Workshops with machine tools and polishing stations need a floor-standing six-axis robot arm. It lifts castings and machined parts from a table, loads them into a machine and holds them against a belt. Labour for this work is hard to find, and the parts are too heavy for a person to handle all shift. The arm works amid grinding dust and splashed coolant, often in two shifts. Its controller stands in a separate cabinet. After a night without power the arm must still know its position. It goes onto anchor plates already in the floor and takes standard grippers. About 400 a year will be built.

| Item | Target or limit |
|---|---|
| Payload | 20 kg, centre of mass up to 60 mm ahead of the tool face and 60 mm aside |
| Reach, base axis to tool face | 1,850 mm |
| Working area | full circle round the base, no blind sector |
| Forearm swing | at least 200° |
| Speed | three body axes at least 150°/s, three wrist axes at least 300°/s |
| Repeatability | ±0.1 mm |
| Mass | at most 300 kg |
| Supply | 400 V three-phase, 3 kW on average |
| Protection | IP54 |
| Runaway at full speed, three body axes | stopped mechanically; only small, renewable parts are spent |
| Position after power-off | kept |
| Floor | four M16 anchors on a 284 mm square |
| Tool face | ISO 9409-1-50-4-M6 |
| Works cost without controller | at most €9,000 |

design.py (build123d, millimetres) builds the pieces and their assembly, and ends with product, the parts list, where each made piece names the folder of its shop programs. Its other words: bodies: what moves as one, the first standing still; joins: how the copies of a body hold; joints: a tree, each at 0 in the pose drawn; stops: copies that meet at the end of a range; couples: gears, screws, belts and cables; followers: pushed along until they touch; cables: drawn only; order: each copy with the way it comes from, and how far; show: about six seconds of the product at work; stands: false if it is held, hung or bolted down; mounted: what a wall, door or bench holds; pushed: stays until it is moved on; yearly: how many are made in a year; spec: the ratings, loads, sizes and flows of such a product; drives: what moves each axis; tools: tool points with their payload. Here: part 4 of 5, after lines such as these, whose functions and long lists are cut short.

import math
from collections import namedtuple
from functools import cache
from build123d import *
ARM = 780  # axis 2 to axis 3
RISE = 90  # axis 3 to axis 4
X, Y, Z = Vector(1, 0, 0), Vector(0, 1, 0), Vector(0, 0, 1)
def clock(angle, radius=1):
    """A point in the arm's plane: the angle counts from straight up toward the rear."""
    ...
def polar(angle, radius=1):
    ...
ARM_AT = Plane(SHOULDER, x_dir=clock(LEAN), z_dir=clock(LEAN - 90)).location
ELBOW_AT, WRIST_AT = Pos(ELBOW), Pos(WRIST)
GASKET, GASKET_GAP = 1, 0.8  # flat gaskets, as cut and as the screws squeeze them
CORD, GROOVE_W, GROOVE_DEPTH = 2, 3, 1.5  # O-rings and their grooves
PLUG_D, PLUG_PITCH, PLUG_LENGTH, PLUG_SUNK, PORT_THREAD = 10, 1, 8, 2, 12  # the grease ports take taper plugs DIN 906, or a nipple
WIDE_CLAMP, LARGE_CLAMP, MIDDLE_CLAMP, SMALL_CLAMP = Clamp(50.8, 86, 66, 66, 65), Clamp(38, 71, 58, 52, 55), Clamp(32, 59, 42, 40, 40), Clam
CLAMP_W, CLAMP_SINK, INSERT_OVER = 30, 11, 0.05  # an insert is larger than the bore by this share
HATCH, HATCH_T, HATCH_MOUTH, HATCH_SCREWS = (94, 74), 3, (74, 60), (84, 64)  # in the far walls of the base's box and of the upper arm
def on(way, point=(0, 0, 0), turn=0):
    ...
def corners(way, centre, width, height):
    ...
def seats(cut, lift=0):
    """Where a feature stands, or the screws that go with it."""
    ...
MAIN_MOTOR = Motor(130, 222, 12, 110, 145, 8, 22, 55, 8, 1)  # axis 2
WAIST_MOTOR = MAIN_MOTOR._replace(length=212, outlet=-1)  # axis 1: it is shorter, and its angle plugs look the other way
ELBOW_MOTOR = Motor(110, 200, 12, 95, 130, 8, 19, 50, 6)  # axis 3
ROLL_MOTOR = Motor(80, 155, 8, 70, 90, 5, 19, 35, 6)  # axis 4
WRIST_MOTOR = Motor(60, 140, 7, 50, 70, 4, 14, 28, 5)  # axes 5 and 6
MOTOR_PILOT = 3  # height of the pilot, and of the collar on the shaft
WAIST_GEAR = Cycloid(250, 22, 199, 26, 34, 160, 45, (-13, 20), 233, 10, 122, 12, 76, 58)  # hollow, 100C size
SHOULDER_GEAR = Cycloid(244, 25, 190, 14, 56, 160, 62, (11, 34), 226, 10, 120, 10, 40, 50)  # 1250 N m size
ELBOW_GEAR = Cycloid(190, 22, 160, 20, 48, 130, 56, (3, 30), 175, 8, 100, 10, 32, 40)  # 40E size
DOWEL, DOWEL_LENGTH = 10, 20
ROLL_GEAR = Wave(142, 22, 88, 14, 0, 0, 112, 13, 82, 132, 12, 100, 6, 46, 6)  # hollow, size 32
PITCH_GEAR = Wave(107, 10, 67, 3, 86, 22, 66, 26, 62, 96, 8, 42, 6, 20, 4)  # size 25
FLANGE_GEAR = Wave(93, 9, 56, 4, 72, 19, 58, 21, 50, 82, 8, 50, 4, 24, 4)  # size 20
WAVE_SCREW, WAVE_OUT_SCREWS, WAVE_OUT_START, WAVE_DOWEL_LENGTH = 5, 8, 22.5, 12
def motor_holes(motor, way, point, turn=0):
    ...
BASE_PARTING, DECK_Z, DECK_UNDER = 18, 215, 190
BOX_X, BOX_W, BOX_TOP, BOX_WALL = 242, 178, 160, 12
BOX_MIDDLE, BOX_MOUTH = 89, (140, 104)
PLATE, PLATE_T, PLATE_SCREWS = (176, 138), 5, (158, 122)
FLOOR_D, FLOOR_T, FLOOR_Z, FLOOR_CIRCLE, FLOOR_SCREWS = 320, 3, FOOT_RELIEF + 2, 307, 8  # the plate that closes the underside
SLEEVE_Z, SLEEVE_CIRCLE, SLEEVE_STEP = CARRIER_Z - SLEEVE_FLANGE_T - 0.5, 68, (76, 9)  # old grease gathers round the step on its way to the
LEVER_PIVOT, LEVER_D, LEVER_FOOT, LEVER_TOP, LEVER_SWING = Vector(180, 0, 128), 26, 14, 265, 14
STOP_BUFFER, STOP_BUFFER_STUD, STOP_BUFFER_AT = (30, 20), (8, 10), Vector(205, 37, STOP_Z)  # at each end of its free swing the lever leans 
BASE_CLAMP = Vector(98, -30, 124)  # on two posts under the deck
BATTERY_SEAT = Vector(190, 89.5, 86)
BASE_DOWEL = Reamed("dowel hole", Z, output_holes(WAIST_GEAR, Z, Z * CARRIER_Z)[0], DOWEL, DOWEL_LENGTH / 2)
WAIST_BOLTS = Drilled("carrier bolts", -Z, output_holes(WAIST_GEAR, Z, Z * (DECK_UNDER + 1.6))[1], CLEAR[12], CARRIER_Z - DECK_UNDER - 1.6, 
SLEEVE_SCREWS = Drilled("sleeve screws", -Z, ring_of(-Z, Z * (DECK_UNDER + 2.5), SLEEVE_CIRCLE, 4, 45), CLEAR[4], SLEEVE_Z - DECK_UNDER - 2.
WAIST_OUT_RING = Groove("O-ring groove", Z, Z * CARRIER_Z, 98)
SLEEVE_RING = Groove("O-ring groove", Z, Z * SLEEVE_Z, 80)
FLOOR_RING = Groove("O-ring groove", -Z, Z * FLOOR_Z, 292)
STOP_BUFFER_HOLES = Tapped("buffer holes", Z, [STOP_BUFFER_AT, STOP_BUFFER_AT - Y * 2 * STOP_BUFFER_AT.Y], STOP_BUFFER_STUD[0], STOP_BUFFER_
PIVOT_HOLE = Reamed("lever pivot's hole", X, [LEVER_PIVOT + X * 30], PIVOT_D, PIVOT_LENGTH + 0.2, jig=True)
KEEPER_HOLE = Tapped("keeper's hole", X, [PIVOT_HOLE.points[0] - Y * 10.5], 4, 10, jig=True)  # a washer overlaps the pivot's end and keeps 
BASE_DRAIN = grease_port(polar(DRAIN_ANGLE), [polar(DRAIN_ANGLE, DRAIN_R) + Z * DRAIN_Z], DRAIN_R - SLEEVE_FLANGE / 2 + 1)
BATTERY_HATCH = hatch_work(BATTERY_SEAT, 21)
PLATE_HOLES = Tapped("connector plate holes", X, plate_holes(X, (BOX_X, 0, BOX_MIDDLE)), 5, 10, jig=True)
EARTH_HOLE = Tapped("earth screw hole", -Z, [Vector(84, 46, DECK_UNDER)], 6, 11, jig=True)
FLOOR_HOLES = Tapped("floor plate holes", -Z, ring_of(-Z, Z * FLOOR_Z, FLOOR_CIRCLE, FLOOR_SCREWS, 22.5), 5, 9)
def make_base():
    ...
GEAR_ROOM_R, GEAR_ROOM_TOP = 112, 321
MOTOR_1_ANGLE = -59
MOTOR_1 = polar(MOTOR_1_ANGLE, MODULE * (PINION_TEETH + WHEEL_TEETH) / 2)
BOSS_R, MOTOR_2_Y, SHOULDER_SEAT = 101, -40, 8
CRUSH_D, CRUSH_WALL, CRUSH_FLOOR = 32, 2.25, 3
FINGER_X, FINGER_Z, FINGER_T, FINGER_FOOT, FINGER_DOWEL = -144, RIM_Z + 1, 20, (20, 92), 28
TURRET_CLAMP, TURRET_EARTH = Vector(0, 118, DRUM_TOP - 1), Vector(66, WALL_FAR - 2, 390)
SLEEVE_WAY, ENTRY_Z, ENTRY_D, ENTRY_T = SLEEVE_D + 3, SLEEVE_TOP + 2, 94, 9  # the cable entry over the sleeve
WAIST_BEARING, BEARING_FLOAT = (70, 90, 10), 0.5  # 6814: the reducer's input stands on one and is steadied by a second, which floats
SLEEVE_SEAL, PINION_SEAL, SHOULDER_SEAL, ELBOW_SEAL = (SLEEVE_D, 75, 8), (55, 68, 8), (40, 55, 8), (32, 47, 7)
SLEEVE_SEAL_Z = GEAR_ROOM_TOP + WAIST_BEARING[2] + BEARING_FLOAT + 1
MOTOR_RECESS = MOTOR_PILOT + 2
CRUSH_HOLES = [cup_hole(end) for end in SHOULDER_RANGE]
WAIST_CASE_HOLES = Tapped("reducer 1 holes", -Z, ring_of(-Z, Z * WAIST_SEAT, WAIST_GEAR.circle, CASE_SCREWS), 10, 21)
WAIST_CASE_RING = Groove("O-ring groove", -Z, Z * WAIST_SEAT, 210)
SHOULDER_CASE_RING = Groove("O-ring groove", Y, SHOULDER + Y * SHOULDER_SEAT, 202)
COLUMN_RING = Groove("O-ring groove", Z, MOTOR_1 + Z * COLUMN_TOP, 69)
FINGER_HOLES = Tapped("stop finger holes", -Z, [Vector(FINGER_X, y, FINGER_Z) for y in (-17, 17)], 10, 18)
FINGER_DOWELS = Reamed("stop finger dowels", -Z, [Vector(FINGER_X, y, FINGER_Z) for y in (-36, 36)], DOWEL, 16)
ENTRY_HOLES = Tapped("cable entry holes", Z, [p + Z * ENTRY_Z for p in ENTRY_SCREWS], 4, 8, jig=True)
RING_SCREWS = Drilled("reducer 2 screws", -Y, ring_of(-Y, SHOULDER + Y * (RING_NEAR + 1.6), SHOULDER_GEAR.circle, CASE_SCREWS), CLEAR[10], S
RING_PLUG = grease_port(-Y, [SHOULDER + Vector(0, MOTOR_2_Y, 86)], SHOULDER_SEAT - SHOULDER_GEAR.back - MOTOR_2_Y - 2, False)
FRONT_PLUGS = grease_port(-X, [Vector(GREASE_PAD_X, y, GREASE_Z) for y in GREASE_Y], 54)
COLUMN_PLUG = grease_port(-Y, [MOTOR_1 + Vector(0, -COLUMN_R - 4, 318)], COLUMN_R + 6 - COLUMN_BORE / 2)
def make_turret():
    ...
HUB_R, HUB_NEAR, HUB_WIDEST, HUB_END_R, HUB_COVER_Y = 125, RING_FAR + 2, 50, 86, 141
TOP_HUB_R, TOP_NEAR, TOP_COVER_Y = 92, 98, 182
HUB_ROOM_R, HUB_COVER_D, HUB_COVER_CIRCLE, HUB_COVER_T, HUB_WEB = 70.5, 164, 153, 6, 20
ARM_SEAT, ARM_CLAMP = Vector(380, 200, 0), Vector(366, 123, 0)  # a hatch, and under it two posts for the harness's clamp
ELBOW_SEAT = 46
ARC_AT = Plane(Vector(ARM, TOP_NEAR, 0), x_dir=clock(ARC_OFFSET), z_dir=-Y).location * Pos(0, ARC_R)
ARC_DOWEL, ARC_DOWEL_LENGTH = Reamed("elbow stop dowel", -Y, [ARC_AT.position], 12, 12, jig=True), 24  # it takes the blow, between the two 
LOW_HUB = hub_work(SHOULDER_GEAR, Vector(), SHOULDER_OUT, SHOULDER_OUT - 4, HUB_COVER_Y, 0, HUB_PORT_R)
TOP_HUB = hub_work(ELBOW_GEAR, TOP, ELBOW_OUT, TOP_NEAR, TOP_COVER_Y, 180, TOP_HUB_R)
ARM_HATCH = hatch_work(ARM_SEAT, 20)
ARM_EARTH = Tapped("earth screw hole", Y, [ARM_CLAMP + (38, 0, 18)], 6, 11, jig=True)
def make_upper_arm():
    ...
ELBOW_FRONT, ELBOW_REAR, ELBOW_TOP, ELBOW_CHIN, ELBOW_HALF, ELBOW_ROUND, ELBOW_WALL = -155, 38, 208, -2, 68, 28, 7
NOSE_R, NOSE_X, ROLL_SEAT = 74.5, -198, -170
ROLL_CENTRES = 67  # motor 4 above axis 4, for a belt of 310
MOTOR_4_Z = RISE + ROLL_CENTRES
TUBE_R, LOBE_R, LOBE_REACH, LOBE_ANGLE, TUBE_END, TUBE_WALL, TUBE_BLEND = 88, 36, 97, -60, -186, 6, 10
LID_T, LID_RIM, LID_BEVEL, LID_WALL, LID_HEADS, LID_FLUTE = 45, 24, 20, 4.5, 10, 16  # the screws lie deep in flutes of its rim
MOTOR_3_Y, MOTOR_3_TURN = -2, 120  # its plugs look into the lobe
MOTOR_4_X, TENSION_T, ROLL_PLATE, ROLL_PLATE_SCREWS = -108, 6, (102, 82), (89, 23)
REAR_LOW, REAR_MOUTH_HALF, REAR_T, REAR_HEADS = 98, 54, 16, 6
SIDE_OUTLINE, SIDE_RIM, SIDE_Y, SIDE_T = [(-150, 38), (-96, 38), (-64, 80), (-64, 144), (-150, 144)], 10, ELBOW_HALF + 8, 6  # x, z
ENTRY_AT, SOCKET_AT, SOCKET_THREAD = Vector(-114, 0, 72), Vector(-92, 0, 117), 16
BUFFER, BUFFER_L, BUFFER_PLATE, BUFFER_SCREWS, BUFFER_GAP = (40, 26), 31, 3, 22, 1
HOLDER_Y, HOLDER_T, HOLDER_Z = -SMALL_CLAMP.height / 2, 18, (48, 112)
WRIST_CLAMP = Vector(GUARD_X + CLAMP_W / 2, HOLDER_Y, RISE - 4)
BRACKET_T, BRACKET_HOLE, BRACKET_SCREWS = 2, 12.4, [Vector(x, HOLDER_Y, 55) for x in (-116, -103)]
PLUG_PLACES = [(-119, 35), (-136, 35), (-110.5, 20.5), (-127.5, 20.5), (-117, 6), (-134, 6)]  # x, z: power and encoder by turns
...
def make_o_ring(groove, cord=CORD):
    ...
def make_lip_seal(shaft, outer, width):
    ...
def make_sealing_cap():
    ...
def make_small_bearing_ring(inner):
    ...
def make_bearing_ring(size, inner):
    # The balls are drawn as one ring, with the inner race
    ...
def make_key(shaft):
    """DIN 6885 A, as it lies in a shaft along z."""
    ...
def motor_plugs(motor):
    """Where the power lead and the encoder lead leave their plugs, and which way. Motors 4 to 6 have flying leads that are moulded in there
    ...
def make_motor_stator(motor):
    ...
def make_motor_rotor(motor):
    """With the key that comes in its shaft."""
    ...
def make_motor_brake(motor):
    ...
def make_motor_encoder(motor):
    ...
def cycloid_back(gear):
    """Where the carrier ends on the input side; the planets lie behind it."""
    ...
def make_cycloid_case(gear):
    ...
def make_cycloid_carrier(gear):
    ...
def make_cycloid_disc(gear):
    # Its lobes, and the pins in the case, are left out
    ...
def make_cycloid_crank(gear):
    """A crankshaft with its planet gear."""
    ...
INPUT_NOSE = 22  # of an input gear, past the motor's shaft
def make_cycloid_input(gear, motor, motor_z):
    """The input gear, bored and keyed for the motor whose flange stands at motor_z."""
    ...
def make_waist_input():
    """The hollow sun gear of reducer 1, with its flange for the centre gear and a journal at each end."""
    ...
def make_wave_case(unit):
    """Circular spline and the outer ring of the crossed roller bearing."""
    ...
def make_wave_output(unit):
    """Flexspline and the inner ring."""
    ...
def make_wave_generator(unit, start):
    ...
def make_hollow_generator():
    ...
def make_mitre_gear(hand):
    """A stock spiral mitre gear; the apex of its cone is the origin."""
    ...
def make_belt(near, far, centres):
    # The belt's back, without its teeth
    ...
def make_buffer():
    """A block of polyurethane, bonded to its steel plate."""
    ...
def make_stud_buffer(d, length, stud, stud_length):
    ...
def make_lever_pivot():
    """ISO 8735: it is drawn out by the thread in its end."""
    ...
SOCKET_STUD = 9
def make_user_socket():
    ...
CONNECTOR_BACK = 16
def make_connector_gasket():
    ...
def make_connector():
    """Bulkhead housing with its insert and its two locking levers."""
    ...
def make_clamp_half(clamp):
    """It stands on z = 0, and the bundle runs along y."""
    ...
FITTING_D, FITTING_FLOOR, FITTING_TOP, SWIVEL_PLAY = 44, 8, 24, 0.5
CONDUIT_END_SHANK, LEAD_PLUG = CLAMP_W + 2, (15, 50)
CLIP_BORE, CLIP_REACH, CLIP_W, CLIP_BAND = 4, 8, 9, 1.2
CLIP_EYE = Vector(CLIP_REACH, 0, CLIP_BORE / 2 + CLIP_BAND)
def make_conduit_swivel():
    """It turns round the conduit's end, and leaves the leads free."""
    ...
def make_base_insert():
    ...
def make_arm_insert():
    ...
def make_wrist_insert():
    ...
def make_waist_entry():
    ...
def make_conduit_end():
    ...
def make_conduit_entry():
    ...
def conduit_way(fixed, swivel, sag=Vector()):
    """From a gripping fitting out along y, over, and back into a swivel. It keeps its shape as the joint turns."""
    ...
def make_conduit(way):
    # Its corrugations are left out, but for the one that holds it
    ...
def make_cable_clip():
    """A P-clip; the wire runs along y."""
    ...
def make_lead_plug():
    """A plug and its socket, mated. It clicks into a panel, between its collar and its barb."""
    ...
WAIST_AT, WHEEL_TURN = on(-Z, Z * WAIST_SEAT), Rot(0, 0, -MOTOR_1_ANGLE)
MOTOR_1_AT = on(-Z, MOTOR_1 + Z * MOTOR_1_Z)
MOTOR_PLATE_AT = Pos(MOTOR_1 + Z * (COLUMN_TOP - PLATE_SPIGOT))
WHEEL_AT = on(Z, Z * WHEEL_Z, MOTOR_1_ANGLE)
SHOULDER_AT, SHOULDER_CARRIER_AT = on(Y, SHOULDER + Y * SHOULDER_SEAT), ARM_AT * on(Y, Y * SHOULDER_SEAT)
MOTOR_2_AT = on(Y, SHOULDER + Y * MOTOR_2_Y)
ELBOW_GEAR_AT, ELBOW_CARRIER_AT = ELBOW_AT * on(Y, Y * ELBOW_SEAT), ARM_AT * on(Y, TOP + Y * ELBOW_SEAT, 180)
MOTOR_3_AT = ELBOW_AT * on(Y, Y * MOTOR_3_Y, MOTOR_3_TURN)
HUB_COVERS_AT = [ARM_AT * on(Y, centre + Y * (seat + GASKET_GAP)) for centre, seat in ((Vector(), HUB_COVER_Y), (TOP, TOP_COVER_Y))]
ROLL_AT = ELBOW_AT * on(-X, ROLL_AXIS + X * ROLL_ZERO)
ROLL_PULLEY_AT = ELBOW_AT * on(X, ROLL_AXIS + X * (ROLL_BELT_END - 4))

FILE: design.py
MOTOR_4_AT = ELBOW_AT * on(-X, (MOTOR_4_X, 0, MOTOR_4_Z))
COLLAR_AT = ELBOW_AT * on(-X, ROLL_AXIS + X * COLLAR_X)
ROLL_SLEEVE_AT = ELBOW_AT * on(X, ROLL_AXIS + X * (COLLAR_X - COLLAR_RECESS - COLLAR_WEB - ROLL_SLEEVE_FLANGE))
LID_AT = ELBOW_AT * on(-Y, Y * TUBE_END)
REAR_AT = ELBOW_AT * on(X, (ELBOW_REAR, 0, REAR_MIDDLE))
WRIST_MOTORS_AT = [WRIST_AT * on(Y, (MOTOR_5_X, FORK_OUT, 0), 180), WRIST_AT * on(-Y, (MOTOR_6_X, -FORK_OUT, 0))]
FAR, NEAR, AHEAD = WRIST_AT * on(Y), WRIST_AT * on(-Y), WRIST_AT * on(-X)  # the three ways out from the wrist centre
NOSE_TURN = Rot(0, 0, 180 / MITRE_TEETH)
PITCH_AT, FLANGE_AT = WRIST_AT * on(-Y, Y * PITCH_SEAT), AHEAD * Pos(0, 0, FLANGE_GEAR_X)
TOOL_AT = AHEAD * Pos(0, 0, TOOL_X - TOOL_SPIGOT)
SHAFTS = [(FAR * Pos(0, 0, PITCH_SHAFT_Y), PITCH_SHAFT), (NEAR * Pos(0, 0, MITRE_FRONT + 0.5), CROSS_SHAFT), (AHEAD * NOSE_TURN * Pos(0, 0, MITRE_FRONT + 0.5), NOSE_SHAFT)]
BEARINGS_AT = [way * Pos(0, 0, z) for way, z in ((FAR, PITCH_BEARINGS), (FAR, OUTER_BEARING - BEARING[2]), (NEAR, OUTER_BEARING - BEARING[2]), (AHEAD, NOSE_BEARING - BEARING[2]))]
MITRE_BEARINGS_AT = [way * Pos(0, 0, MITRE_BACK) for way in (NEAR, AHEAD)]
SHAFT_ENDS = [WRIST_AT * on(-Y, Y * (PITCH_SHAFT_Y - 0.5)), WRIST_AT * on(Y, -Y * MITRE_FRONT), WRIST_AT * on(X, -X * MITRE_FRONT), AHEAD * Pos(0, 0, NOSE_BEARING + WAVE_HUB)]
PULLEY_ENDS = [at * Pos(0, 0, PULLEY_END) for at in (FAR, NEAR)] + [at * Pos(0, 0, PULLEY_END - FORK_OUT) for at in WRIST_MOTORS_AT]
PLATE_AT = on(X, (BOX_X + GASKET_GAP, 0, BOX_MIDDLE))
BATTERY_AT, ARM_HATCH_AT = on(Y, BATTERY_SEAT + Y * GASKET_GAP), ARM_AT * on(Y, ARM_SEAT + Y * GASKET_GAP)
BOARD_AT = BATTERY_AT * on(-Z, -Z * BOARD_STANDOFF)
FINGER_AT = on(-Z, (FINGER_X, 0, FINGER_Z))
SIDE_AT = ELBOW_AT * on(Y, Y * (SIDE_Y + GASKET_GAP))
CLAMPS = {"Wide": (WIDE_CLAMP, on(-Z, BASE_CLAMP, 90)), "Large": (LARGE_CLAMP, on(Z, TURRET_CLAMP)), "Middle": (MIDDLE_CLAMP, ARM_AT * on(Y, ARM_CLAMP, 90)),
          "Small": (SMALL_CLAMP, ELBOW_AT * on(Y, WRIST_CLAMP, 90))}
IN_BASE, IN_ARM, IN_ELBOW = BASE_CLAMP - Z * WIDE_CLAMP.height / 2, ARM_CLAMP + Y * MIDDLE_CLAMP.height / 2, WRIST_CLAMP + Y * SMALL_CLAMP.height / 2
BASE_INSERT_AT, ARM_INSERT_AT, WRIST_INSERT_AT = (at * on(X, middle - X * CLAMP_W / 2) for at, middle in ((Location(), IN_BASE), (ARM_AT, IN_ARM), (ELBOW_AT, IN_ELBOW)))
BRACKET_AT = ELBOW_AT * on(-Y, Y * (HOLDER_Y + BRACKET_T))
CONDUIT_END_AT = on(Y, TURRET_CLAMP + (0, CLAMP_W / 2, LARGE_CLAMP.height / 2))
CONDUIT_ENTRY_AT, SWIVELS_AT = SIDE_AT * Pos(SIDE_ENTRY + Z * SIDE_T), [at * Pos(0, 0, HUB_COVER_T) for at in HUB_COVERS_AT]
SHOULDER_WAY, ELBOW_WAY = conduit_way(CONDUIT_END_AT, SWIVELS_AT[0]), conduit_way(CONDUIT_ENTRY_AT, SWIVELS_AT[1], Vector(-8, 0, -46))
LEAD_PLUGS = [Vector(x, HOLDER_Y + BRACKET_T + 0.6 * LEAD_PLUG[1], z) for x, z in PLUG_PLACES]  # their ends toward the harness
EARTH_AT = [seats(EARTH_HOLE)[0], on(Y, TURRET_EARTH), *[at * seats(hole)[0] for at, hole in ((ARM_AT, ARM_EARTH), (ELBOW_AT, ELBOW_EARTH), (WRIST_AT, FOREARM_EARTH))]]
CLIPS_AT = [at * Plane(hole.points[0], x_dir=across, z_dir=hole.way).location for at, hole, across in ((ELBOW_AT, ELBOW_CLIP, clock(LOBE_ANGLE - 90)), (WRIST_AT, FOREARM_CLIP, Z))]
WASHER_T = 1.5


def up(z):
    return Pos(0, 0, z)


def keys(shaft, end):
    return SHAFTS[shaft][0] * up(shaft_work(SHAFTS[shaft][1])[2 * end].point.Z)


def motor_screws(motor, at):
    return [at * on(-Z, p) for p in motor_holes(motor, Z, -Z * motor.flange)]


def discs(gear, at):
    return [at * up(z) * make_cycloid_disc(gear) for z in (gear.discs[0], (gear.discs[0] + gear.discs[1] + 1) / 2)]


def cranks(gear, at):
    return [at * Pos(polar(120 * k, gear.cranks)) * make_cycloid_crank(gear) for k in range(3)]


def screws(d, length, holes, at=Location(), lift=0, button=False):
    return [at * seat * make_screw(d, length, button) for seat in seats(holes, lift)]


def clamp_halves(clamp, at):
    return [at * place * make_clamp_half(clamp) for place in (Location(), on(-Z, Z * clamp.height))]


def clamp_screws(clamp, at):
    return [at * Pos(side * clamp.pitch / 2, 0, clamp.height - CLAMP_SINK) * make_screw(6, clamp.screw) for side in (1, -1)]


def plugs(*ports, at=Location()):
    return [at * seat * make_grease_plug() for port in ports for seat in seats(port, -PLUG_SUNK)]


def dowels(holes, length, sunk, at=Location(), pin=make_dowel):
    return [at * seat * pin(holes.d, length) for seat in seats(holes, -sunk)]


def o_ring(groove, at=Location()):
    return at * seats(groove, -GROOVE_DEPTH / 2)[0] * make_o_ring(groove.d)


# ---------------------------------------------------------------- The harness
# It is made of torsion cable for 180 degrees a metre, and laid untwisted with each joint in the middle of its range. It is gripped in the base, over the waist sleeve,
# on the turret, halfway up the arm and in the elbow, so that axis 1 works on 1.1 m of it, and axes 2 and 3 on 0.7 m each.
POWER_D, SMALL_POWER_D, ENCODER_D, EARTH_D = (10, 10, 8), 6, 5, 4
Lead = namedtuple("Lead", "d colour stations")
CLUSTER, CLUSTER_R, CLUSTER_SLOTS = Vector(0, 9), 11.5, 9  # in the waist entry; nine thin leads lie round motor 3's power lead
TURRET_WAYS = [Vector(7, -13), Vector(18, -7), Vector(-7, -13), Vector(-18, -7)]
SPREAD, CLOSE = 1, 0.8  # the leads' spacing in an entry or an insert, and where they lie together


def along(body, at, *stations):
    """Stations (point, direction) of a cable on one body, given where that body stands."""
    return [(body, (at * Pos(point)).position, ((at * Pos(way)).position - at.position).normalized()) for point, way in stations]


def bundled(spacing, body, at, *stations):
    return [(*station, spacing) for station in along(body, at, *stations)]


def in_bundle(run, place):
    """One lead's way along a bundle, from its place beside the first station."""
    stations, last = [], run[0][2]
    for body, point, way, spacing in run:
        if last.cross(way).length > 1e-6:
            place = place.rotate(Axis((0, 0, 0), last.cross(way)), last.get_angle(way))
        stations.append((body, point + place * spacing, way))
        last = way
    return stations


def in_conduit(body, way, sense):
    """Stations at the ends of a conduit's bends."""
    edges = way.order_edges()
    return bundled(CLOSE, body, Location(), *[(edge @ 0, edge % 0 * sense) for edge in edges[1:] if edge.length > 10 or edge is edges[-1]][::sense])


WAIST_RUN = [
    *bundled(CLOSE, "base", Location(), ((158, -32, 80), (-1, 0, 0.1))), *bundled(SPREAD, "base", Location(), (IN_BASE + X * CLAMP_W / 2, -X), (IN_BASE - X * CLAMP_W / 2, -X)),
    *bundled(CLOSE, "base", Location(), ((10, -82, 90), (-1, -0.45, -0.1)), ((-98, -8, 78), (0, 1, -0.15)),
             ((0, 100, 54), (1, 0, -0.15)), ((100, 0, 34), (0, -1, 0)), ((20, -82, 33), (-1, 0, 0)), ((-46, -22, 44), (0, 1, 0.4)), ((-14, 18, 102), (0.5, -0.1, 1)), ((0, 0, DECK_UNDER - 12), Z)),
    *bundled(SPREAD, "turret", Location(), (Z * ENTRY_Z, Z), (Z * (ENTRY_Z + ENTRY_T), Z)),
]
OVER_TURRET = bundled(SPREAD, "turret", Location(), (CLUSTER + Z * (ENTRY_Z + ENTRY_T), Z)) + bundled(CLOSE, "turret", Location(), ((0, 46, 388), (0, 1, 0)))
OVER_SHOULDER = [
    *bundled(SPREAD, "turret", CONDUIT_END_AT, (-Z * CONDUIT_END_SHANK, Z), (Vector(), Z), (Z * FITTING_FLOOR, Z)), *in_conduit("turret", SHOULDER_WAY, 1),
    *bundled(CLOSE, "upper arm", ARM_AT, ((0, HUB_COVER_Y + 7, 0), -Y), ((34, 114, 0), X), ((96, 115, 0), (1, 0.05, 0)), ((230, IN_ARM.Y, 0), X)),
    *bundled(SPREAD, "upper arm", ARM_AT, (IN_ARM - X * CLAMP_W / 2, X), (IN_ARM + X * CLAMP_W / 2, X)),
]
OVER_ELBOW = [
    *bundled(CLOSE, "upper arm", ARM_AT, ((560, 145, 0), X), ((ARM - 35, 148, 0), X), ((ARM, TOP_COVER_Y + 1, 0), Y)), *in_conduit("elbow", ELBOW_WAY, -1),
    *bundled(SPREAD, "elbow", CONDUIT_ENTRY_AT, (Z * FITTING_FLOOR, -Z), (Vector(), -Z), (-Z * SIDE_T, -Z)),
]
ARM_RUN = OVER_TURRET + OVER_SHOULDER + OVER_ELBOW


def slot_place(slot):
    return Vector() if slot is None else polar(10 + 360 * slot / CLUSTER_SLOTS, CLUSTER_R)


def up_the_waist(place):
    return in_bundle(WAIST_RUN[::-1], place)[::-1]


def from_connector(lead):
    """Even leads carry power."""
    row, column = divmod(lead // 2, 2)
    return along("base", PLATE_AT, ((CONNECTORS_Y[lead % 2] + 16 * column - 8, 13 * row - 20, PLATE_T - CONNECTOR_BACK), -Z))


def to_plug(body, at, motor, lead):
    outlets, way = motor_plugs(motor)
    return along(body, at, (outlets[lead % 2], -way))


def cable(d, colour, *parts):
    return Lead(d, colour, [station for part in parts for station in part])


def turret_lead(lead, *stations):
    """A lead of motor 1 or 2: up the sleeve, and out in front of the arch."""
    at, motor = ((MOTOR_1_AT, WAIST_MOTOR), (MOTOR_2_AT, MAIN_MOTOR))[lead // 2]
    return cable(ENCODER_D if lead % 2 else POWER_D[lead // 2], "black", from_connector(lead), up_the_waist(TURRET_WAYS[lead]), along("turret", Location(), *stations),
                 to_plug("turret", at, motor, lead))


def arm_lead(lead, d, slot, *parts):
    return cable(d, "black", from_connector(lead), up_the_waist(CLUSTER + slot_place(slot)), in_bundle(ARM_RUN, slot_place(slot))[1:], *parts)


def plugged_leads(lead, slot, turns, *parts):
    """A lead of motor 4, 5 or 6: the harness ends at its plug in the elbow, and the motor's own lead goes on from there."""
    d, plug = ENCODER_D if lead % 2 else SMALL_POWER_D, LEAD_PLUGS[lead - 6]
    bend = [((plug.X + 4, 40, max(plug.Z + 8, 36)), (-0.1, -0.4 - (plug.Z > 30), -1))]
    return [arm_lead(lead, d, slot, along("elbow", ELBOW_AT, *bend, (plug, -Y))), cable(d, "black", along("elbow", ELBOW_AT, (plug - Y * LEAD_PLUG[1], -Y), *turns), *parts)]


def through_the_neck(y, z, *stations):
    """Through the elbow's clamp and the roll sleeve at y, z from their axes, and on in the forearm."""
    return (along("elbow", ELBOW_AT, *[(IN_ELBOW + (side * CLAMP_W / 2, y, z), -X) for side in (1, -1)], ((ROLL_SEAT, y, RISE + z), -X))
            + along("forearm", WRIST_AT, ((FLANGE_FRONT, y, z), -X), ((BODY_END + 25, y, z), -X), *stations))


def round_the_motors(y, way):
    """The wrist's leads pass under motor 6 and rise between the motors, for their length. way is +1 to motor 6 and -1 to motor 5."""
    return ((306, y, -38), (-1, 0, -0.7)), ((250, y, -40), (-1, 0, 0.5)), ((232, y, 0), Z), ((232 + 20 * way, y, 35), (way, 0.4 * way, 0.3))


def wrist_leads(lead, slot, turns, *way):
    # These thin leads are of a kind that takes 360 degrees a metre. Axis 4 twists 0.5 m of each, from the elbow's clamp to its motor.
    return plugged_leads(lead, slot, turns, through_the_neck(*way), to_plug("forearm", WRIST_MOTORS_AT[lead // 2 - 4], WRIST_MOTOR, lead))


EARTH_SLOT = 8
EARTH_RUN = in_bundle(ARM_RUN, slot_place(EARTH_SLOT))
LEADS = [
    turret_lead(0, ((-14, -24, 420), (-0.4, -0.6, 1)), ((-24, -125, 500), (0.05, -1, 0.5))),
    turret_lead(1, ((4, -14, 430), (-0.45, -0.2, 1)), ((-24, -70, 510), (-0.05, -1, 0.7)), ((-16, -130, 553), (0.3, -1, 0.6))),
    turret_lead(2, ((-42, -58, 408), (-0.7, -1, 0.4)), ((-102, -162, 428), (-0.7, -1, 0.1))),
    turret_lead(3, ((-46, -46, 388), (-0.5, -1, 0.15)), ((-100, -208, 436), (-0.7, -1, 0.25))),
    arm_lead(4, POWER_D[2], None, along("elbow", ELBOW_AT, ((-82, 10, 73), (0.1, -1, 0)), ((-60, -100, 45), (0.2, -1, -0.2))), to_plug("elbow", MOTOR_3_AT, ELBOW_MOTOR, 4)),
    arm_lead(5, ENCODER_D, 7, along("elbow", ELBOW_AT, ((-87, 18, 65), -Y), ((-86, -30, 60), (0.1, -1, -0.3)), ((-68, -100, 26), (0.25, -1, -0.2))), to_plug("elbow", MOTOR_3_AT, ELBOW_MOTOR, 5)),
    *plugged_leads(6, 6, [((-104, -56.5, 44), (0.85, -0.15, 0.45)), ((-58, -24, 102), (0.6, 0.7, 0.4))], to_plug("elbow", MOTOR_4_AT, ROLL_MOTOR, 6)),
    *plugged_leads(7, 5, [((-118, -54, 37), (1, 0, 0.15)), ((-82, -52, 72), (0.6, 0.1, 0.8)), ((-46, -26, 108), (1, 0.6, 0.2))], to_plug("elbow", MOTOR_4_AT, ROLL_MOTOR, 7)),
    *wrist_leads(8, 3, [((-97, -56, 35), (0.7, 0, 0.7)), ((-70, -27, 77), (0, 1, 0.35))], -4.5, -4.5, *round_the_motors(4, -1)),
    *wrist_leads(9, 2, [((-112, -54, 29), (1, 0, 0.55)), ((-74, -44, 62), (0.4, 0.6, 0.7)), ((-70, -14, 81), (-0.1, 1, 0.2))], 4.5, -4.5, *round_the_motors(16, -1)),
    *wrist_leads(10, 4, [((-103, -56, 20), (0.7, 0, 0.7)), ((-66, -30, 82), (0.1, 1, 0.6))], -4.5, 4.5, *round_the_motors(-26, 1)),
    *wrist_leads(11, 1, [((-118, -54, 15), (1, 0, 0.55)), ((-70, -50, 64), (0.5, 0.3, 0.8)), ((-64, -16, 90), (-0.1, 1, 0.2))], 4.5, 4.5, *round_the_motors(-14, 1)),
    arm_lead(13, SMALL_POWER_D, 0, along("elbow", ELBOW_AT, ((-102, 34, 96), (0.3, 0, 1)), (SOCKET_AT + Y * (SIDE_Y + GASKET_GAP + SIDE_T - SOCKET_STUD), Y))),
    # The battery lead hangs in a loop, so that the board comes out with its cover while it stays plugged in.
    cable(3, "red", along("base", BOARD_AT, (BOARD_PLUG + Z * (BOARD_T + 8), Z)),
          along("base", Location(), ((190, 56, 46), (-1, -0.2, -0.5)), ((140, 40, 38), (-0.5, -1, 0)), ((170, 22, 42), (1, 0.2, 0.2))),
          along("base", PLATE_AT, ((CONNECTORS_Y[1] - 8, -26, PLATE_T - CONNECTOR_BACK), Z))),
    # The earth wire runs from the power connector to a screw of its own in each link that carries a 400 V lead.
    cable(EARTH_D, "green", along("base", PLATE_AT, ((CONNECTORS_Y[0], 27, PLATE_T - CONNECTOR_BACK), -Z)),
          along("base", Location(), ((216, 0, 116), Y), ((215, 27, 116), (-0.15, 1, 0)), ((186, 52, 120), (-1, 0.25, 0.1)), ((112, 52, 138), (-1, 0.1, 0.6)), (EARTH_HOLE.points[0] + (0, 8, -3), (0, -0.3, 1)))),
    cable(EARTH_D, "green", along("base", Location(), (EARTH_HOLE.points[0] + (0, -8, -3), (0.2, -0.3, -1)), ((116, 26, 132), (1, -0.5, -0.9)), ((136, -8, 104), (0, -1, -0.4))),
          up_the_waist(CLUSTER + slot_place(EARTH_SLOT))[1:], along("turret", Location(), ((32, 24, 392), (1, 0.5, 0.2)), (TURRET_EARTH + (-8, 4, 0), (1, -0.4, 0)))),
    cable(EARTH_D, "green", along("turret", Location(), (TURRET_EARTH + (-6, 4, -6), (-1, 1, -0.4)), ((26, 48, 368), (-1, 0.8, -0.2))), EARTH_RUN[len(OVER_TURRET):-len(OVER_ELBOW)],
          along("upper arm", ARM_AT, (ARM_EARTH.points[0] + (-3, 4, -7), (0.6, -0.6, 0.5)))),
    cable(EARTH_D, "green", along("upper arm", ARM_AT, (ARM_EARTH.points[0] + (8, 3, 0), (1, 0.3, -0.1))), EARTH_RUN[-len(OVER_ELBOW):],
          along("elbow", ELBOW_AT, ((-78, 16, 82), -Y), ((-78, -22, 70), (0, -0.6, -1)), ((-86, -30, 15), (0.1, 0, -1)), ((-66, -26, -38), (1, 0.3, -0.8)), (ELBOW_EARTH.points[0] + (-6, -5, 5), (1, 0.9, -0.6)))),
    cable(EARTH_D, "green", along("elbow", CLIPS_AT[0], (CLIP_EYE + Y * 10, -Y), (CLIP_EYE - Y * CLIP_W / 2, -Y)),
          along("elbow", ELBOW_AT, ((-72, -20, -30), (-0.6, -0.6, 1)), ((-82, -32, 36), (0.1, 0.1, 1)), ((-74, -14, 78), (-0.1, 1, 0.6))),
          through_the_neck(0, 0, ((326, 14, -15), (-1, 0.7, -0.1)), ((311, 50, -8), (-0.2, 1, 0.1)), ((305, 86, -18), (-0.1, 0.5, -1))),
          along("forearm", CLIPS_AT[1], (CLIP_EYE + Y * CLIP_W / 2, -Y), (CLIP_EYE - Y * CLIP_W / 2, -Y)), along("forearm", WRIST_AT, (FOREARM_EARTH.points[0] + (4, 3, -7), (-0.5, 0, 1)))),
]


if __name__ == "__main__":
    hub_cover, fork_cover, fork_gasket = make_hub_cover(), make_fork_cover(), make_fork_gasket()
    motor_pulley, shaft_pulley, pulley_rim, tension_plate = make_wrist_motor_pulley(), make_wrist_shaft_pulley(), make_wrist_pulley_rim(), make_wrist_tension_plate()
    hub_gasket, hatch_gasket, standoff, crush_cup = make_hub_gasket(), make_hatch_gasket(), make_standoff(), make_crush_cup()
    stop_buffer, buffer = make_stud_buffer(*STOP_BUFFER, *STOP_BUFFER_STUD), make_buffer()
    assembly = Compound(children=[
        make_base(),  # Base-1
        up(SLEEVE_Z) * make_waist_sleeve(),  # Waist sleeve-1
        *screws(4, 12, SLEEVE_SCREWS),  # Waist sleeve screw
        o_ring(SLEEVE_RING),  # Sleeve O-ring-1
        o_ring(WAIST_OUT_RING),  # Base O-ring-1
        *screws(12, 40, WAIST_BOLTS),  # Base bolt
        o_ring(FLOOR_RING),  # Floor O-ring-1
        on(-Z, Z * FLOOR_Z) * make_floor_plate(),  # Floor plate-1
        *screws(5, 10, FLOOR_HOLES, lift=FLOOR_T, button=True),  # Floor screw
        PLATE_AT * up(-GASKET_GAP) * make_box_gasket(),  # Box gasket-1
        PLATE_AT * make_connector_plate(),  # Connector plate-1
        *screws(5, 12, PLATE_HOLES, lift=GASKET_GAP + PLATE_T),  # Connector plate screw
        *[PLATE_AT * Pos(y, 0, PLATE_T) * make_connector_gasket() for y in CONNECTORS_Y],  # Connector gasket
        PLATE_AT * Pos(CONNECTORS_Y[0], 0, PLATE_T + GASKET_GAP) * make_connector(),  # Power connector-1
        PLATE_AT * Pos(CONNECTORS_Y[1], 0, PLATE_T + GASKET_GAP) * make_connector(),  # Signal connector-1
        *screws(4, 10, PLATE_THREADS, PLATE_AT, GASKET_GAP + 4),  # Connector screw
        *[at * up(-GASKET_GAP) * hatch_gasket for at in (BATTERY_AT, ARM_HATCH_AT)],  # Hatch gasket
        BATTERY_AT * make_battery_cover(),  # Battery cover-1
        *[screw for hatch, at in ((BATTERY_HATCH, Location()), (ARM_HATCH, ARM_AT)) for screw in screws(4, 10, hatch["holes"], at, GASKET_GAP + HATCH_T)],  # Hatch screw
        *[BATTERY_AT * at * standoff for at in seats(STANDOFF_HOLES, -BOARD_STANDOFF - HATCH_T)],  # Standoff
        BOARD_AT * make_battery_board(),  # Battery board-1
        *[BOARD_AT * Pos(p) * make_screw(3, 6) for p in corners(Z, Z * BOARD_T, *BOARD_HOLES)],  # Board screw
        *[at * make_ring(14, 6.4, 1) for at in EARTH_AT],  # Earth lug
        *[at * up(1) * make_screw(6, 10) for at in EARTH_AT],  # Earth screw
        Pos(LEVER_PIVOT) * up(-LEVER_FOOT) * make_stop_lever(),  # Stop lever-1
        seats(PIVOT_HOLE, -PIVOT_HOLE.depth)[0] * make_lever_pivot(),  # Lever pivot-1
        seats(KEEPER_HOLE)[0] * make_ring(16, 4.3, WASHER_T),  # Keeper washer-1
        *screws(4, 10, KEEPER_HOLE, lift=WASHER_T),  # Keeper screw
        *[at * stop_buffer for at in seats(STOP_BUFFER_HOLES)],  # Stop buffer
        *plugs(BASE_DRAIN, FRONT_PLUGS, COLUMN_PLUG, RING_PLUG),  # Grease plug
        # Axis 1
        WAIST_AT * make_cycloid_case(WAIST_GEAR),  # Reducer 1 case-1
        WAIST_AT * make_cycloid_carrier(WAIST_GEAR),  # Reducer 1 carrier-1
        *discs(WAIST_GEAR, WAIST_AT),  # Reducer 1 disc
        *cranks(WAIST_GEAR, WAIST_AT),  # Reducer 1 crank
        WAIST_AT * WHEEL_TURN * make_waist_input(),  # Reducer 1 input-1
        WAIST_AT * up(cycloid_back(WAIST_GEAR)) * make_bearing_ring(WAIST_BEARING, True),  # Reducer 1 bearing inner-1
        WAIST_AT * up(cycloid_back(WAIST_GEAR)) * make_bearing_ring(WAIST_BEARING, False),  # Reducer 1 bearing outer-1
        WHEEL_AT * make_centre_gear(),  # Centre gear-1
        *screws(5, 16, WHEEL_HOLES, WHEEL_AT),  # Centre gear screw
        up(GEAR_ROOM_TOP) * make_bearing_ring(WAIST_BEARING, True),  # Gear bearing inner-1
        up(GEAR_ROOM_TOP) * make_bearing_ring(WAIST_BEARING, False),  # Gear bearing outer-1
        make_turret(),  # Turret-1
        on(-Z, Z * (SLEEVE_SEAL_Z + SLEEVE_SEAL[2])) * make_lip_seal(*SLEEVE_SEAL),  # Sleeve seal-1
        o_ring(WAIST_CASE_RING),  # Reducer 1 O-ring-1
        *screws(10, 40, WAIST_CASE_HOLES, lift=WAIST_GEAR.thick),  # Reducer 1 screw

        FINGER_AT * make_stop_finger(),  # Stop finger-1
        *dowels(FINGER_DOWELS, FINGER_DOWEL, FINGER_DOWELS.depth),  # Finger dowel
        *screws(10, 35, FINGER_HOLES, lift=FINGER_T),  # Finger screw
        o_ring(COLUMN_RING),  # Motor plate O-ring-1
        MOTOR_PLATE_AT * make_motor_plate(),  # Motor plate-1
        *screws(5, 16, PLATE_BOLTS, MOTOR_PLATE_AT),  # Motor plate screw
        MOTOR_1_AT * up(MOTOR_RECESS + 1) * make_lip_seal(*PINION_SEAL),  # Pinion seal-1
        on(Z, MOTOR_1 + Z * PINION_Z, MOTOR_1_ANGLE) * make_pinion(),  # Pinion-1
        on(-Z, MOTOR_1 + Z * (PINION_Z + PINION_FLOOR)) * make_ring(30, 8.4, 3),  # Pinion washer-1
        on(-Z, MOTOR_1 + Z * (PINION_Z + PINION_FLOOR - 3)) * make_screw(8, 20),  # Pinion screw-1
        MOTOR_1_AT * make_motor_stator(WAIST_MOTOR),  # Waist motor stator-1
        MOTOR_1_AT * WHEEL_TURN * make_motor_rotor(WAIST_MOTOR),  # Waist motor rotor-1
        MOTOR_1_AT * make_motor_brake(WAIST_MOTOR),  # Waist motor brake-1
        MOTOR_1_AT * make_motor_encoder(WAIST_MOTOR),  # Waist motor encoder-1
        *[seat * make_screw(8, 25) for at in (MOTOR_1_AT, MOTOR_2_AT) for seat in motor_screws(MAIN_MOTOR, at)],  # Main motor screw
        # Axis 2
        SHOULDER_AT * make_cycloid_case(SHOULDER_GEAR),  # Reducer 2 case-1
        SHOULDER_CARRIER_AT * make_cycloid_carrier(SHOULDER_GEAR),  # Reducer 2 carrier-1
        *discs(SHOULDER_GEAR, SHOULDER_CARRIER_AT),  # Reducer 2 disc
        *cranks(SHOULDER_GEAR, SHOULDER_CARRIER_AT),  # Reducer 2 crank
        SHOULDER_AT * make_cycloid_input(SHOULDER_GEAR, MAIN_MOTOR, MOTOR_2_Y - SHOULDER_SEAT),  # Reducer 2 input-1
        MOTOR_2_AT * make_motor_stator(MAIN_MOTOR),  # Shoulder motor stator-1
        MOTOR_2_AT * make_motor_rotor(MAIN_MOTOR),  # Shoulder motor rotor-1
        MOTOR_2_AT * make_motor_brake(MAIN_MOTOR),  # Shoulder motor brake-1
        MOTOR_2_AT * make_motor_encoder(MAIN_MOTOR),  # Shoulder motor encoder-1
        MOTOR_2_AT * up(MAIN_MOTOR.reach + INPUT_NOSE) * make_screw(8, 40),  # Input 2 screw-1
        MOTOR_2_AT * up(MOTOR_RECESS + 4) * make_lip_seal(*SHOULDER_SEAL),  # Input 2 seal-1
        o_ring(SHOULDER_CASE_RING),  # Reducer 2 O-ring-1
        *screws(10, 45, RING_SCREWS),  # Reducer 2 screw
        ARM_AT * make_upper_arm(),  # Upper arm-1
        *[o_ring(hub["ring"], ARM_AT) for hub in (LOW_HUB, TOP_HUB)],  # Hub O-ring
        *[pin for at, hole in ((Location(), BASE_DOWEL), (ARM_AT, LOW_HUB["dowel"]), (ARM_AT, TOP_HUB["dowel"])) for pin in dowels(hole, DOWEL_LENGTH, hole.depth, at, make_stepped_pin)],  # Carrier dowel
        *screws(10, 40, LOW_HUB["bolts"], ARM_AT),  # Shoulder bolt
        *screws(10, 40, TOP_HUB["bolts"], ARM_AT),  # Elbow bolt
        *plugs(LOW_HUB["plug"], TOP_HUB["plug"], at=ARM_AT),  # Grease plug
        *[at * up(-GASKET_GAP) * hub_gasket for at in HUB_COVERS_AT],  # Hub gasket
        *[at * hub_cover for at in HUB_COVERS_AT],  # Hub cover
        *[screw for hub in (LOW_HUB, TOP_HUB) for screw in screws(5, 12, hub["cover"], ARM_AT, GASKET_GAP + HUB_COVER_T, True)],  # Hub cover screw
        ARM_HATCH_AT * make_arm_hatch(),  # Arm hatch-1
        *[seats(hole)[0] * crush_cup for hole in CRUSH_HOLES],  # Crush cup
        *[screw for hole in CRUSH_HOLES for screw in screws(8, 16, hole, lift=CRUSH_FLOOR, button=True)],  # Cup screw
        ARM_AT * ARC_AT * make_elbow_stop(),  # Elbow stop-1
        *screws(8, 30, ARC_BOLTS, ARM_AT * ARC_AT),  # Elbow stop screw
        *dowels(ARC_DOWEL, ARC_DOWEL_LENGTH, ARC_DOWEL.depth, ARM_AT),  # Elbow stop dowel
        *[ARM_AT * ARC_AT * at * buffer for at in BUFFERS_AT],  # Buffer
        *[screw for holes in ARC_THREADS for screw in screws(4, 10, holes, ARM_AT * ARC_AT, BUFFER_PLATE, True)],  # Buffer screw
        # Axis 3
        ELBOW_AT * make_elbow_housing(),  # Elbow housing-1
        ELBOW_GEAR_AT * make_cycloid_case(ELBOW_GEAR),  # Reducer 3 case-1
        ELBOW_CARRIER_AT * make_cycloid_carrier(ELBOW_GEAR),  # Reducer 3 carrier-1
        *discs(ELBOW_GEAR, ELBOW_CARRIER_AT),  # Reducer 3 disc
        *cranks(ELBOW_GEAR, ELBOW_CARRIER_AT),  # Reducer 3 crank
        ELBOW_GEAR_AT * make_cycloid_input(ELBOW_GEAR, ELBOW_MOTOR, MOTOR_3_Y - ELBOW_SEAT),  # Reducer 3 input-1
        MOTOR_3_AT * up(ELBOW_MOTOR.reach + INPUT_NOSE) * make_screw(6, 35),  # Input 3 screw-1
        MOTOR_3_AT * up(MOTOR_RECESS + 4) * make_lip_seal(*ELBOW_SEAL),  # Input 3 seal-1
        o_ring(ELBOW_CASE_RING, ELBOW_AT),  # Reducer 3 O-ring-1
        *screws(8, 40, ELBOW_CASE_HOLES, ELBOW_AT, ELBOW_GEAR.thick),  # Reducer 3 screw
        MOTOR_3_AT * make_motor_stator(ELBOW_MOTOR),  # Elbow motor stator-1
        MOTOR_3_AT * Rot(0, 0, -MOTOR_3_TURN) * make_motor_rotor(ELBOW_MOTOR),  # Elbow motor rotor-1
        MOTOR_3_AT * make_motor_brake(ELBOW_MOTOR),  # Elbow motor brake-1
        MOTOR_3_AT * make_motor_encoder(ELBOW_MOTOR),  # Elbow motor encoder-1
        *[seat * make_screw(8, 25) for seat in motor_screws(ELBOW_MOTOR, MOTOR_3_AT)],  # Elbow motor screw
        LID_AT * make_lid_gasket(),  # Lid gasket-1
        LID_AT * up(GASKET_GAP) * make_elbow_lid(),  # Elbow lid-1
        *screws(5, 20, LID_HOLES, ELBOW_AT, GASKET_GAP + LID_HEADS),  # Lid screw
        REAR_AT * make_rear_gasket(),  # Rear gasket-1
        REAR_AT * up(GASKET_GAP) * make_elbow_rear_cover(),  # Elbow rear cover-1
        *screws(5, 16, REAR_HOLES, ELBOW_AT, GASKET_GAP + REAR_HEADS),  # Rear cover screw
        *plugs(ELBOW_PLUG, at=ELBOW_AT),  # Grease plug
        SIDE_AT * up(-GASKET_GAP) * make_side_gasket(),  # Side gasket-1
        SIDE_AT * make_side_plate(),  # Side plate-1
        *screws(4, 14, SIDE_HOLES, ELBOW_AT, GASKET_GAP + SIDE_T),  # Side plate screw
        SIDE_AT * seats(SOCKET_HOLE)[0] * make_user_socket(),  # User socket-1
        # Axis 4
        ROLL_AT * make_wave_case(ROLL_GEAR),  # Reducer 4 case-1
        ROLL_AT * make_wave_output(ROLL_GEAR),  # Reducer 4 flexspline-1
        ROLL_AT * make_hollow_generator(),  # Reducer 4 wave generator-1
        *screws(5, 35, ROLL_CASE_HOLES, ELBOW_AT, ROLL_GEAR.thick),  # Reducer 4 screw
        ROLL_PULLEY_AT * make_roll_pulley(),  # Roll pulley-1
        *screws(3, 20, ROLL_PULLEY_HOLES, ROLL_PULLEY_AT),  # Roll pulley screw
        ELBOW_AT * on(X, ROLL_AXIS + X * (ROLL_BELT_END + 1), 90) * make_belt(ROLL_TEETH, ROLL_MOTOR_TEETH, ROLL_CENTRES),  # Roll belt-1
        MOTOR_4_AT * make_motor_stator(ROLL_MOTOR),  # Roll motor stator-1
        MOTOR_4_AT * make_motor_rotor(ROLL_MOTOR),  # Roll motor rotor-1
        MOTOR_4_AT * make_motor_brake(ROLL_MOTOR),  # Roll motor brake-1
        MOTOR_4_AT * make_motor_encoder(ROLL_MOTOR),  # Roll motor encoder-1
        MOTOR_4_AT * make_roll_tension_plate(),  # Roll tension plate-1
        *[seat * make_screw(5, 14) for seat in motor_screws(ROLL_MOTOR, MOTOR_4_AT)],  # Roll motor screw
        *screws(5, 14, ROLL_PLATE_HOLES, ELBOW_AT, TENSION_T),  # Roll plate screw
        MOTOR_4_AT * up(MOTOR_PILOT) * make_roll_motor_pulley(),  # Roll motor pulley-1
        MOTOR_4_AT * up(MOTOR_4_X - ROLL_BELT_END) * make_ring(24, 6.4, RIM_T),  # Roll washer-1
        MOTOR_4_AT * up(MOTOR_4_X - ROLL_BELT_END + RIM_T) * make_screw(6, 16, True),  # Roll washer screw-1
        COLLAR_AT * make_collar(),  # Collar-1
        *screws(6, 35, COLLAR_BOLTS, COLLAR_AT),  # Collar screw
        ROLL_SLEEVE_AT * make_roll_sleeve(),  # Roll sleeve-1
        *screws(4, 12, ROLL_SLEEVE_HOLES, ROLL_SLEEVE_AT),  # Roll sleeve screw
        *dowels(COLLAR_DOWEL, 20, COLLAR_DOWEL.depth, COLLAR_AT),  # Collar dowel
        *dowels(COLLAR_CLOCK, WAVE_DOWEL_LENGTH, COLLAR_CLOCK.depth, COLLAR_AT),  # Roll dowel
        COLLAR_AT * up(COLLAR_LENGTH) * make_collar_spacer(),  # Collar spacer-1
        WRIST_AT * make_forearm(),  # Forearm-1
        *screws(8, 40, COLLAR_THREADS, COLLAR_AT, SPACER_T + FLANGE_BACK - FLANGE_FRONT),  # Forearm screw
        # Motors and belts of axes 5 and 6
        *[at * make_motor_stator(WRIST_MOTOR) for at in WRIST_MOTORS_AT],  # Wrist motor stator
        *[at * make_motor_rotor(WRIST_MOTOR) for at in WRIST_MOTORS_AT],  # Wrist motor rotor
        *[at * make_motor_brake(WRIST_MOTOR) for at in WRIST_MOTORS_AT],  # Wrist motor brake
        *[at * make_motor_encoder(WRIST_MOTOR) for at in WRIST_MOTORS_AT],  # Wrist motor encoder
        *[at * tension_plate for at in WRIST_MOTORS_AT],  # Wrist tension plate
        *[seat * make_screw(4, 12) for at in WRIST_MOTORS_AT for seat in motor_screws(WRIST_MOTOR, at)],  # Wrist motor screw
        *[screw for fork in (FAR_FORK, NEAR_FORK) for screw in screws(5, 14, fork["plate"], WRIST_AT, TENSION_T)],  # Wrist plate screw
        *[at * up(MOTOR_PILOT) * motor_pulley for at in WRIST_MOTORS_AT],  # Wrist motor pulley
        *[at * up(OUTER_BEARING) * shaft_pulley for at in (FAR, NEAR)],  # Wrist shaft pulley
        *[at * pulley_rim for at in PULLEY_ENDS],  # Wrist pulley rim
        *[at * up(RIM_T) * make_screw(5, 10, True) for at in PULLEY_ENDS],  # Wrist rim screw
        FAR * up(PULLEY_END - BELT_WIDTH - 1) * make_belt(WRIST_TEETH, WRIST_TEETH, MOTOR_5_X),  # Pitch belt-1
        NEAR * up(PULLEY_END - BELT_WIDTH - 1) * make_belt(WRIST_TEETH, WRIST_TEETH, MOTOR_6_X),  # Flange belt-1
        *[at * up(FORK_OUT) * fork_gasket for at in (FAR, NEAR)],  # Fork gasket
        *[at * up(FORK_OUT + GASKET_GAP) * fork_cover for at in (FAR, NEAR)],  # Fork cover
        *[screw for fork in (FAR_FORK, NEAR_FORK) for screw in screws(5, 25, fork["cover"], WRIST_AT, GASKET_GAP + COVER_HEADS)],  # Fork cover screw
        # Axis 5
        PITCH_AT * make_wave_case(PITCH_GEAR),  # Reducer 5 case-1
        PITCH_AT * make_wave_output(PITCH_GEAR),  # Reducer 5 flexspline-1
        PITCH_AT * make_wave_generator(PITCH_GEAR, PITCH_SEAT - PITCH_CAP_Y - 2),  # Reducer 5 wave generator-1
        SHAFTS[0][0] * make_pitch_shaft(),  # Pitch shaft-1
        FAR * up(PITCH_CAP_Y) * make_bearing_cap(),  # Bearing cap-1
        o_ring(PITCH_CAP_RING, FAR * up(PITCH_CAP_Y)),  # Cap O-ring-1
        PITCH_AT * up(PITCH_GEAR.out - 5) * make_sealing_cap(),  # Sealing cap-1
        NEAR * up(SUPPORT_CAP_Y) * make_support_cap(),  # Support cap-1
        *[screw for fork in (FAR_FORK, NEAR_FORK) for screw in screws(5, 30, fork["gear"], WRIST_AT, SUPPORT_CAP_END - PITCH_SEAT)],  # Cap screw
        NEAR * up(SUPPORT_Y) * make_bearing_ring(SUPPORT_BEARING, True),  # Support bearing inner-1
        NEAR * up(SUPPORT_Y) * make_bearing_ring(SUPPORT_BEARING, False),  # Support bearing outer-1
        WRIST_AT * make_wrist_head(),  # Wrist head-1
        *screws(6, 16, HEAD_BOLTS, WRIST_AT),  # Head screw
        *dowels(HEAD_DOWEL, WRIST_DOWEL_LENGTH, HEAD_DOWEL.depth, WRIST_AT),  # Wrist dowel
        o_ring(PITCH_OUT_RING, WRIST_AT),  # Head O-ring-1
        o_ring(HEAD_NOSE_RING, WRIST_AT),  # Nose O-ring-1
        WRIST_AT * seats(TRUNNION_RING, -TRUNNION_RING.depth / 2)[0] * make_o_ring(TRUNNION_PILOT + TRUNNION_CORD, TRUNNION_CORD),  # Trunnion O-ring-1
        *plugs(*HEAD_PLUGS, at=WRIST_AT),  # Grease plug
        NEAR * up(CARTRIDGE_END) * make_trunnion(),  # Trunnion-1
        *screws(5, 16, TRUNNION_HOLES, WRIST_AT, TRUNNION_FLANGE),  # Trunnion screw
        # Axis 6
        SHAFTS[1][0] * make_cross_shaft(),  # Cross shaft-1
        SHAFTS[2][0] * make_nose_shaft(),  # Nose shaft-1
        NEAR * make_mitre_gear(-1),  # Left mitre gear-1
        AHEAD * NOSE_TURN * make_mitre_gear(1),  # Right mitre gear-1
        *[at * up(MITRE_BACK - SHIM[2]) * make_ring(*SHIM) for at in (NEAR, AHEAD)],  # Shim
        *[at * make_small_bearing_ring(True) for at in BEARINGS_AT],  # Shaft bearing inner
        *[at * make_small_bearing_ring(False) for at in BEARINGS_AT],  # Shaft bearing outer
        BEARINGS_AT[0] * up(-CLIPS[BEARING][1]) * make_retaining_ring(BEARING),  # Retaining ring-1
        *[at * make_bearing_ring(MITRE_BEARING, True) for at in MITRE_BEARINGS_AT],  # Mitre bearing inner
        *[at * make_bearing_ring(MITRE_BEARING, False) for at in MITRE_BEARINGS_AT],  # Mitre bearing outer
        *[at * up(-CLIPS[MITRE_BEARING][1]) * make_retaining_ring(MITRE_BEARING) for at in MITRE_BEARINGS_AT],  # Mitre retaining ring
        *[at * on(-Z, Z * MITRE_SEAL_END) * make_lip_seal(*MITRE_SEAL) for at in (NEAR, AHEAD)],  # Mitre seal
        *[keys(shaft, end) * make_key(WAVE_BORE) for shaft, end in ((0, 0), (1, 0), (2, 0), (2, 1))],  # Small key
        *[keys(shaft, 1) * make_key(WRIST_MOTOR.shaft) for shaft in (0, 1)],  # Pulley key
        *[at * make_ring(16, 4.3, WASHER_T) for at in SHAFT_ENDS],  # End washer
        *[at * up(WASHER_T) * make_screw(4, 10) for at in SHAFT_ENDS],  # End screw
        AHEAD * up(CARTRIDGE_END) * make_bearing_carrier(),  # Bearing carrier-1
        o_ring(CARRIER_RING, AHEAD * up(CARTRIDGE_END)),  # Carrier O-ring-1
        FLANGE_AT * make_wave_case(FLANGE_GEAR),  # Reducer 6 case-1
        FLANGE_AT * make_wave_output(FLANGE_GEAR),  # Reducer 6 flexspline-1
        FLANGE_AT * NOSE_TURN * make_wave_generator(FLANGE_GEAR, NOSE_BEARING - FLANGE_GEAR_X),  # Reducer 6 wave generator-1
        FLANGE_AT * up(-NOSE_SKIRT) * make_nose_ring(),  # Nose ring-1
        *screws(5, 35, NOSE_HOLES, WRIST_AT, FLANGE_GEAR_X + NOSE_RING_T - HEAD_FRONT),  # Nose screw
        TOOL_AT * make_tool_flange(),  # Tool flange-1
        *screws(4, 25, TOOL_BOLTS, TOOL_AT),  # Tool flange screw
        *dowels(TOOL_CLOCK, WRIST_DOWEL_LENGTH, TOOL_CLOCK.depth, TOOL_AT),  # Wrist dowel
        o_ring(TOOL_RING, TOOL_AT),  # Flange O-ring-1
        # What holds and guards the harness
        *clamp_halves(*CLAMPS["Wide"]),  # Wide clamp half
        *clamp_screws(*CLAMPS["Wide"]),  # Wide clamp screw
        *clamp_halves(*CLAMPS["Large"]),  # Large clamp half
        *clamp_screws(*CLAMPS["Large"]),  # Large clamp screw
        *clamp_halves(*CLAMPS["Middle"]),  # Middle clamp half
        *clamp_screws(*CLAMPS["Middle"]),  # Middle clamp screw
        *clamp_halves(*CLAMPS["Small"]),  # Small clamp half
        *clamp_screws(*CLAMPS["Small"]),  # Small clamp screw
        BASE_INSERT_AT * make_base_insert(),  # Base insert-1
        ARM_INSERT_AT * make_arm_insert(),  # Arm insert-1
        WRIST_INSERT_AT * make_wrist_insert(),  # Wrist insert-1
        BRACKET_AT * make_plug_bracket(),  # Plug bracket-1
        *screws(4, 10, BRACKET_HOLES, ELBOW_AT, BRACKET_T),  # Bracket screw
        *[at * make_cable_clip() for at in CLIPS_AT],  # Cable clip
        *[at * up(2 * CLIP_BAND) * make_screw(4, 8) for at in CLIPS_AT],  # Clip screw
        up(ENTRY_Z) * make_waist_entry(),  # Waist entry-1
        *screws(4, 16, ENTRY_HOLES, lift=ENTRY_T),  # Waist entry screw
        CONDUIT_END_AT * make_conduit_end(),  # Conduit end-1
        CONDUIT_ENTRY_AT * make_conduit_entry(),  # Conduit entry-1
        *[at * make_conduit_swivel() for at in SWIVELS_AT],  # Conduit swivel
        *[screw for holes, at in (*[(SWIVEL_THREADS, at) for at in HUB_COVERS_AT], (ENTRY_THREADS, SIDE_AT)) for screw in screws(4, 12, holes, at, FITTING_T)],  # Fitting screw
        make_conduit(SHOULDER_WAY),  # Shoulder conduit-1
        make_conduit(ELBOW_WAY),  # Elbow conduit-1
        *[ELBOW_AT * on(-Y, p) * make_lead_plug() for p in LEAD_PLUGS[::2]],  # Power plug
        *[ELBOW_AT * on(-Y, p) * make_lead_plug() for p in LEAD_PLUGS[1::2]],  # Encoder plug
    ])


# ---------------------------------------------------------------- The product
RED, BLACK, STEEL, MOTOR_BLACK = "#e8301c paint", "blackened steel", "steel", "#38393b paint"
TOUGH_STEEL, SHEET_AL = "alloy steel 42CrMo4", "aluminium 5052-H32"
IRON, CAST_AL, BAR_AL, C45, MILD, GEAR_STEEL, NBR = "ductile iron", "aluminium A356", "aluminium 6061-T6", "steel C45", "mild steel S235", "case-hardening steel 16MnCr5", "rubber NBR"
MADE = {
    "Base": (IRON, RED), "Turret": (IRON, RED), "Upper arm": (IRON, RED),
    "Elbow housing": (CAST_AL, RED), "Elbow lid": (CAST_AL, RED), "Elbow rear cover": (CAST_AL, RED), "Forearm": (CAST_AL, RED), "Fork cover": (CAST_AL, RED), "Wrist head": (CAST_AL, RED),
    "Motor plate": (MILD, RED), "Stop finger": (TOUGH_STEEL, BLACK), "Stop lever": (TOUGH_STEEL, BLACK), "Crush cup": (MILD, BLACK), "Elbow stop": (C45, BLACK),
    "Pinion": (GEAR_STEEL, STEEL), "Centre gear": (GEAR_STEEL, STEEL), "Waist sleeve": (C45, BLACK), "Roll sleeve": ("acetal (POM)", "black plastic"),
    "Collar": (C45, RED), "Bearing cap": (BAR_AL, "aluminium"), "Support cap": (BAR_AL, "aluminium"), "Trunnion": (C45, STEEL), "Bearing carrier": (BAR_AL, RED),
    "Nose ring": (C45, BLACK), "Tool flange": (C45, "#5c5d60 steel"), "Pitch shaft": (C45, STEEL), "Cross shaft": (C45, STEEL), "Nose shaft": (C45, STEEL),
    "Roll pulley": (BAR_AL, "aluminium"), "Roll motor pulley": (BAR_AL, "aluminium"), "Wrist motor pulley": (BAR_AL, "aluminium"), "Wrist shaft pulley": (BAR_AL, "aluminium"),
    "Wrist pulley rim": (MILD, "zinc steel"), "Roll tension plate": (MILD, "zinc steel"), "Wrist tension plate": (MILD, "zinc steel"),
    "Connector plate": (MILD, RED), "Battery cover": (MILD, RED), "Arm hatch": (MILD, RED), "Floor plate": (MILD, "zinc steel"), "Collar spacer": (MILD, BLACK),
    "Plug bracket": (MILD, "zinc steel"), **{f"{name} insert": (NBR, "black rubber") for name in ("Base", "Arm", "Wrist")},
    "Hub cover": (SHEET_AL, RED), "Side plate": (SHEET_AL, RED),
    **{f"{name} gasket": (NBR, "black rubber") for name in ("Box", "Hatch", "Hub", "Lid", "Rear", "Side", "Fork")},
    "Battery board": ("FR4", "green"),
}
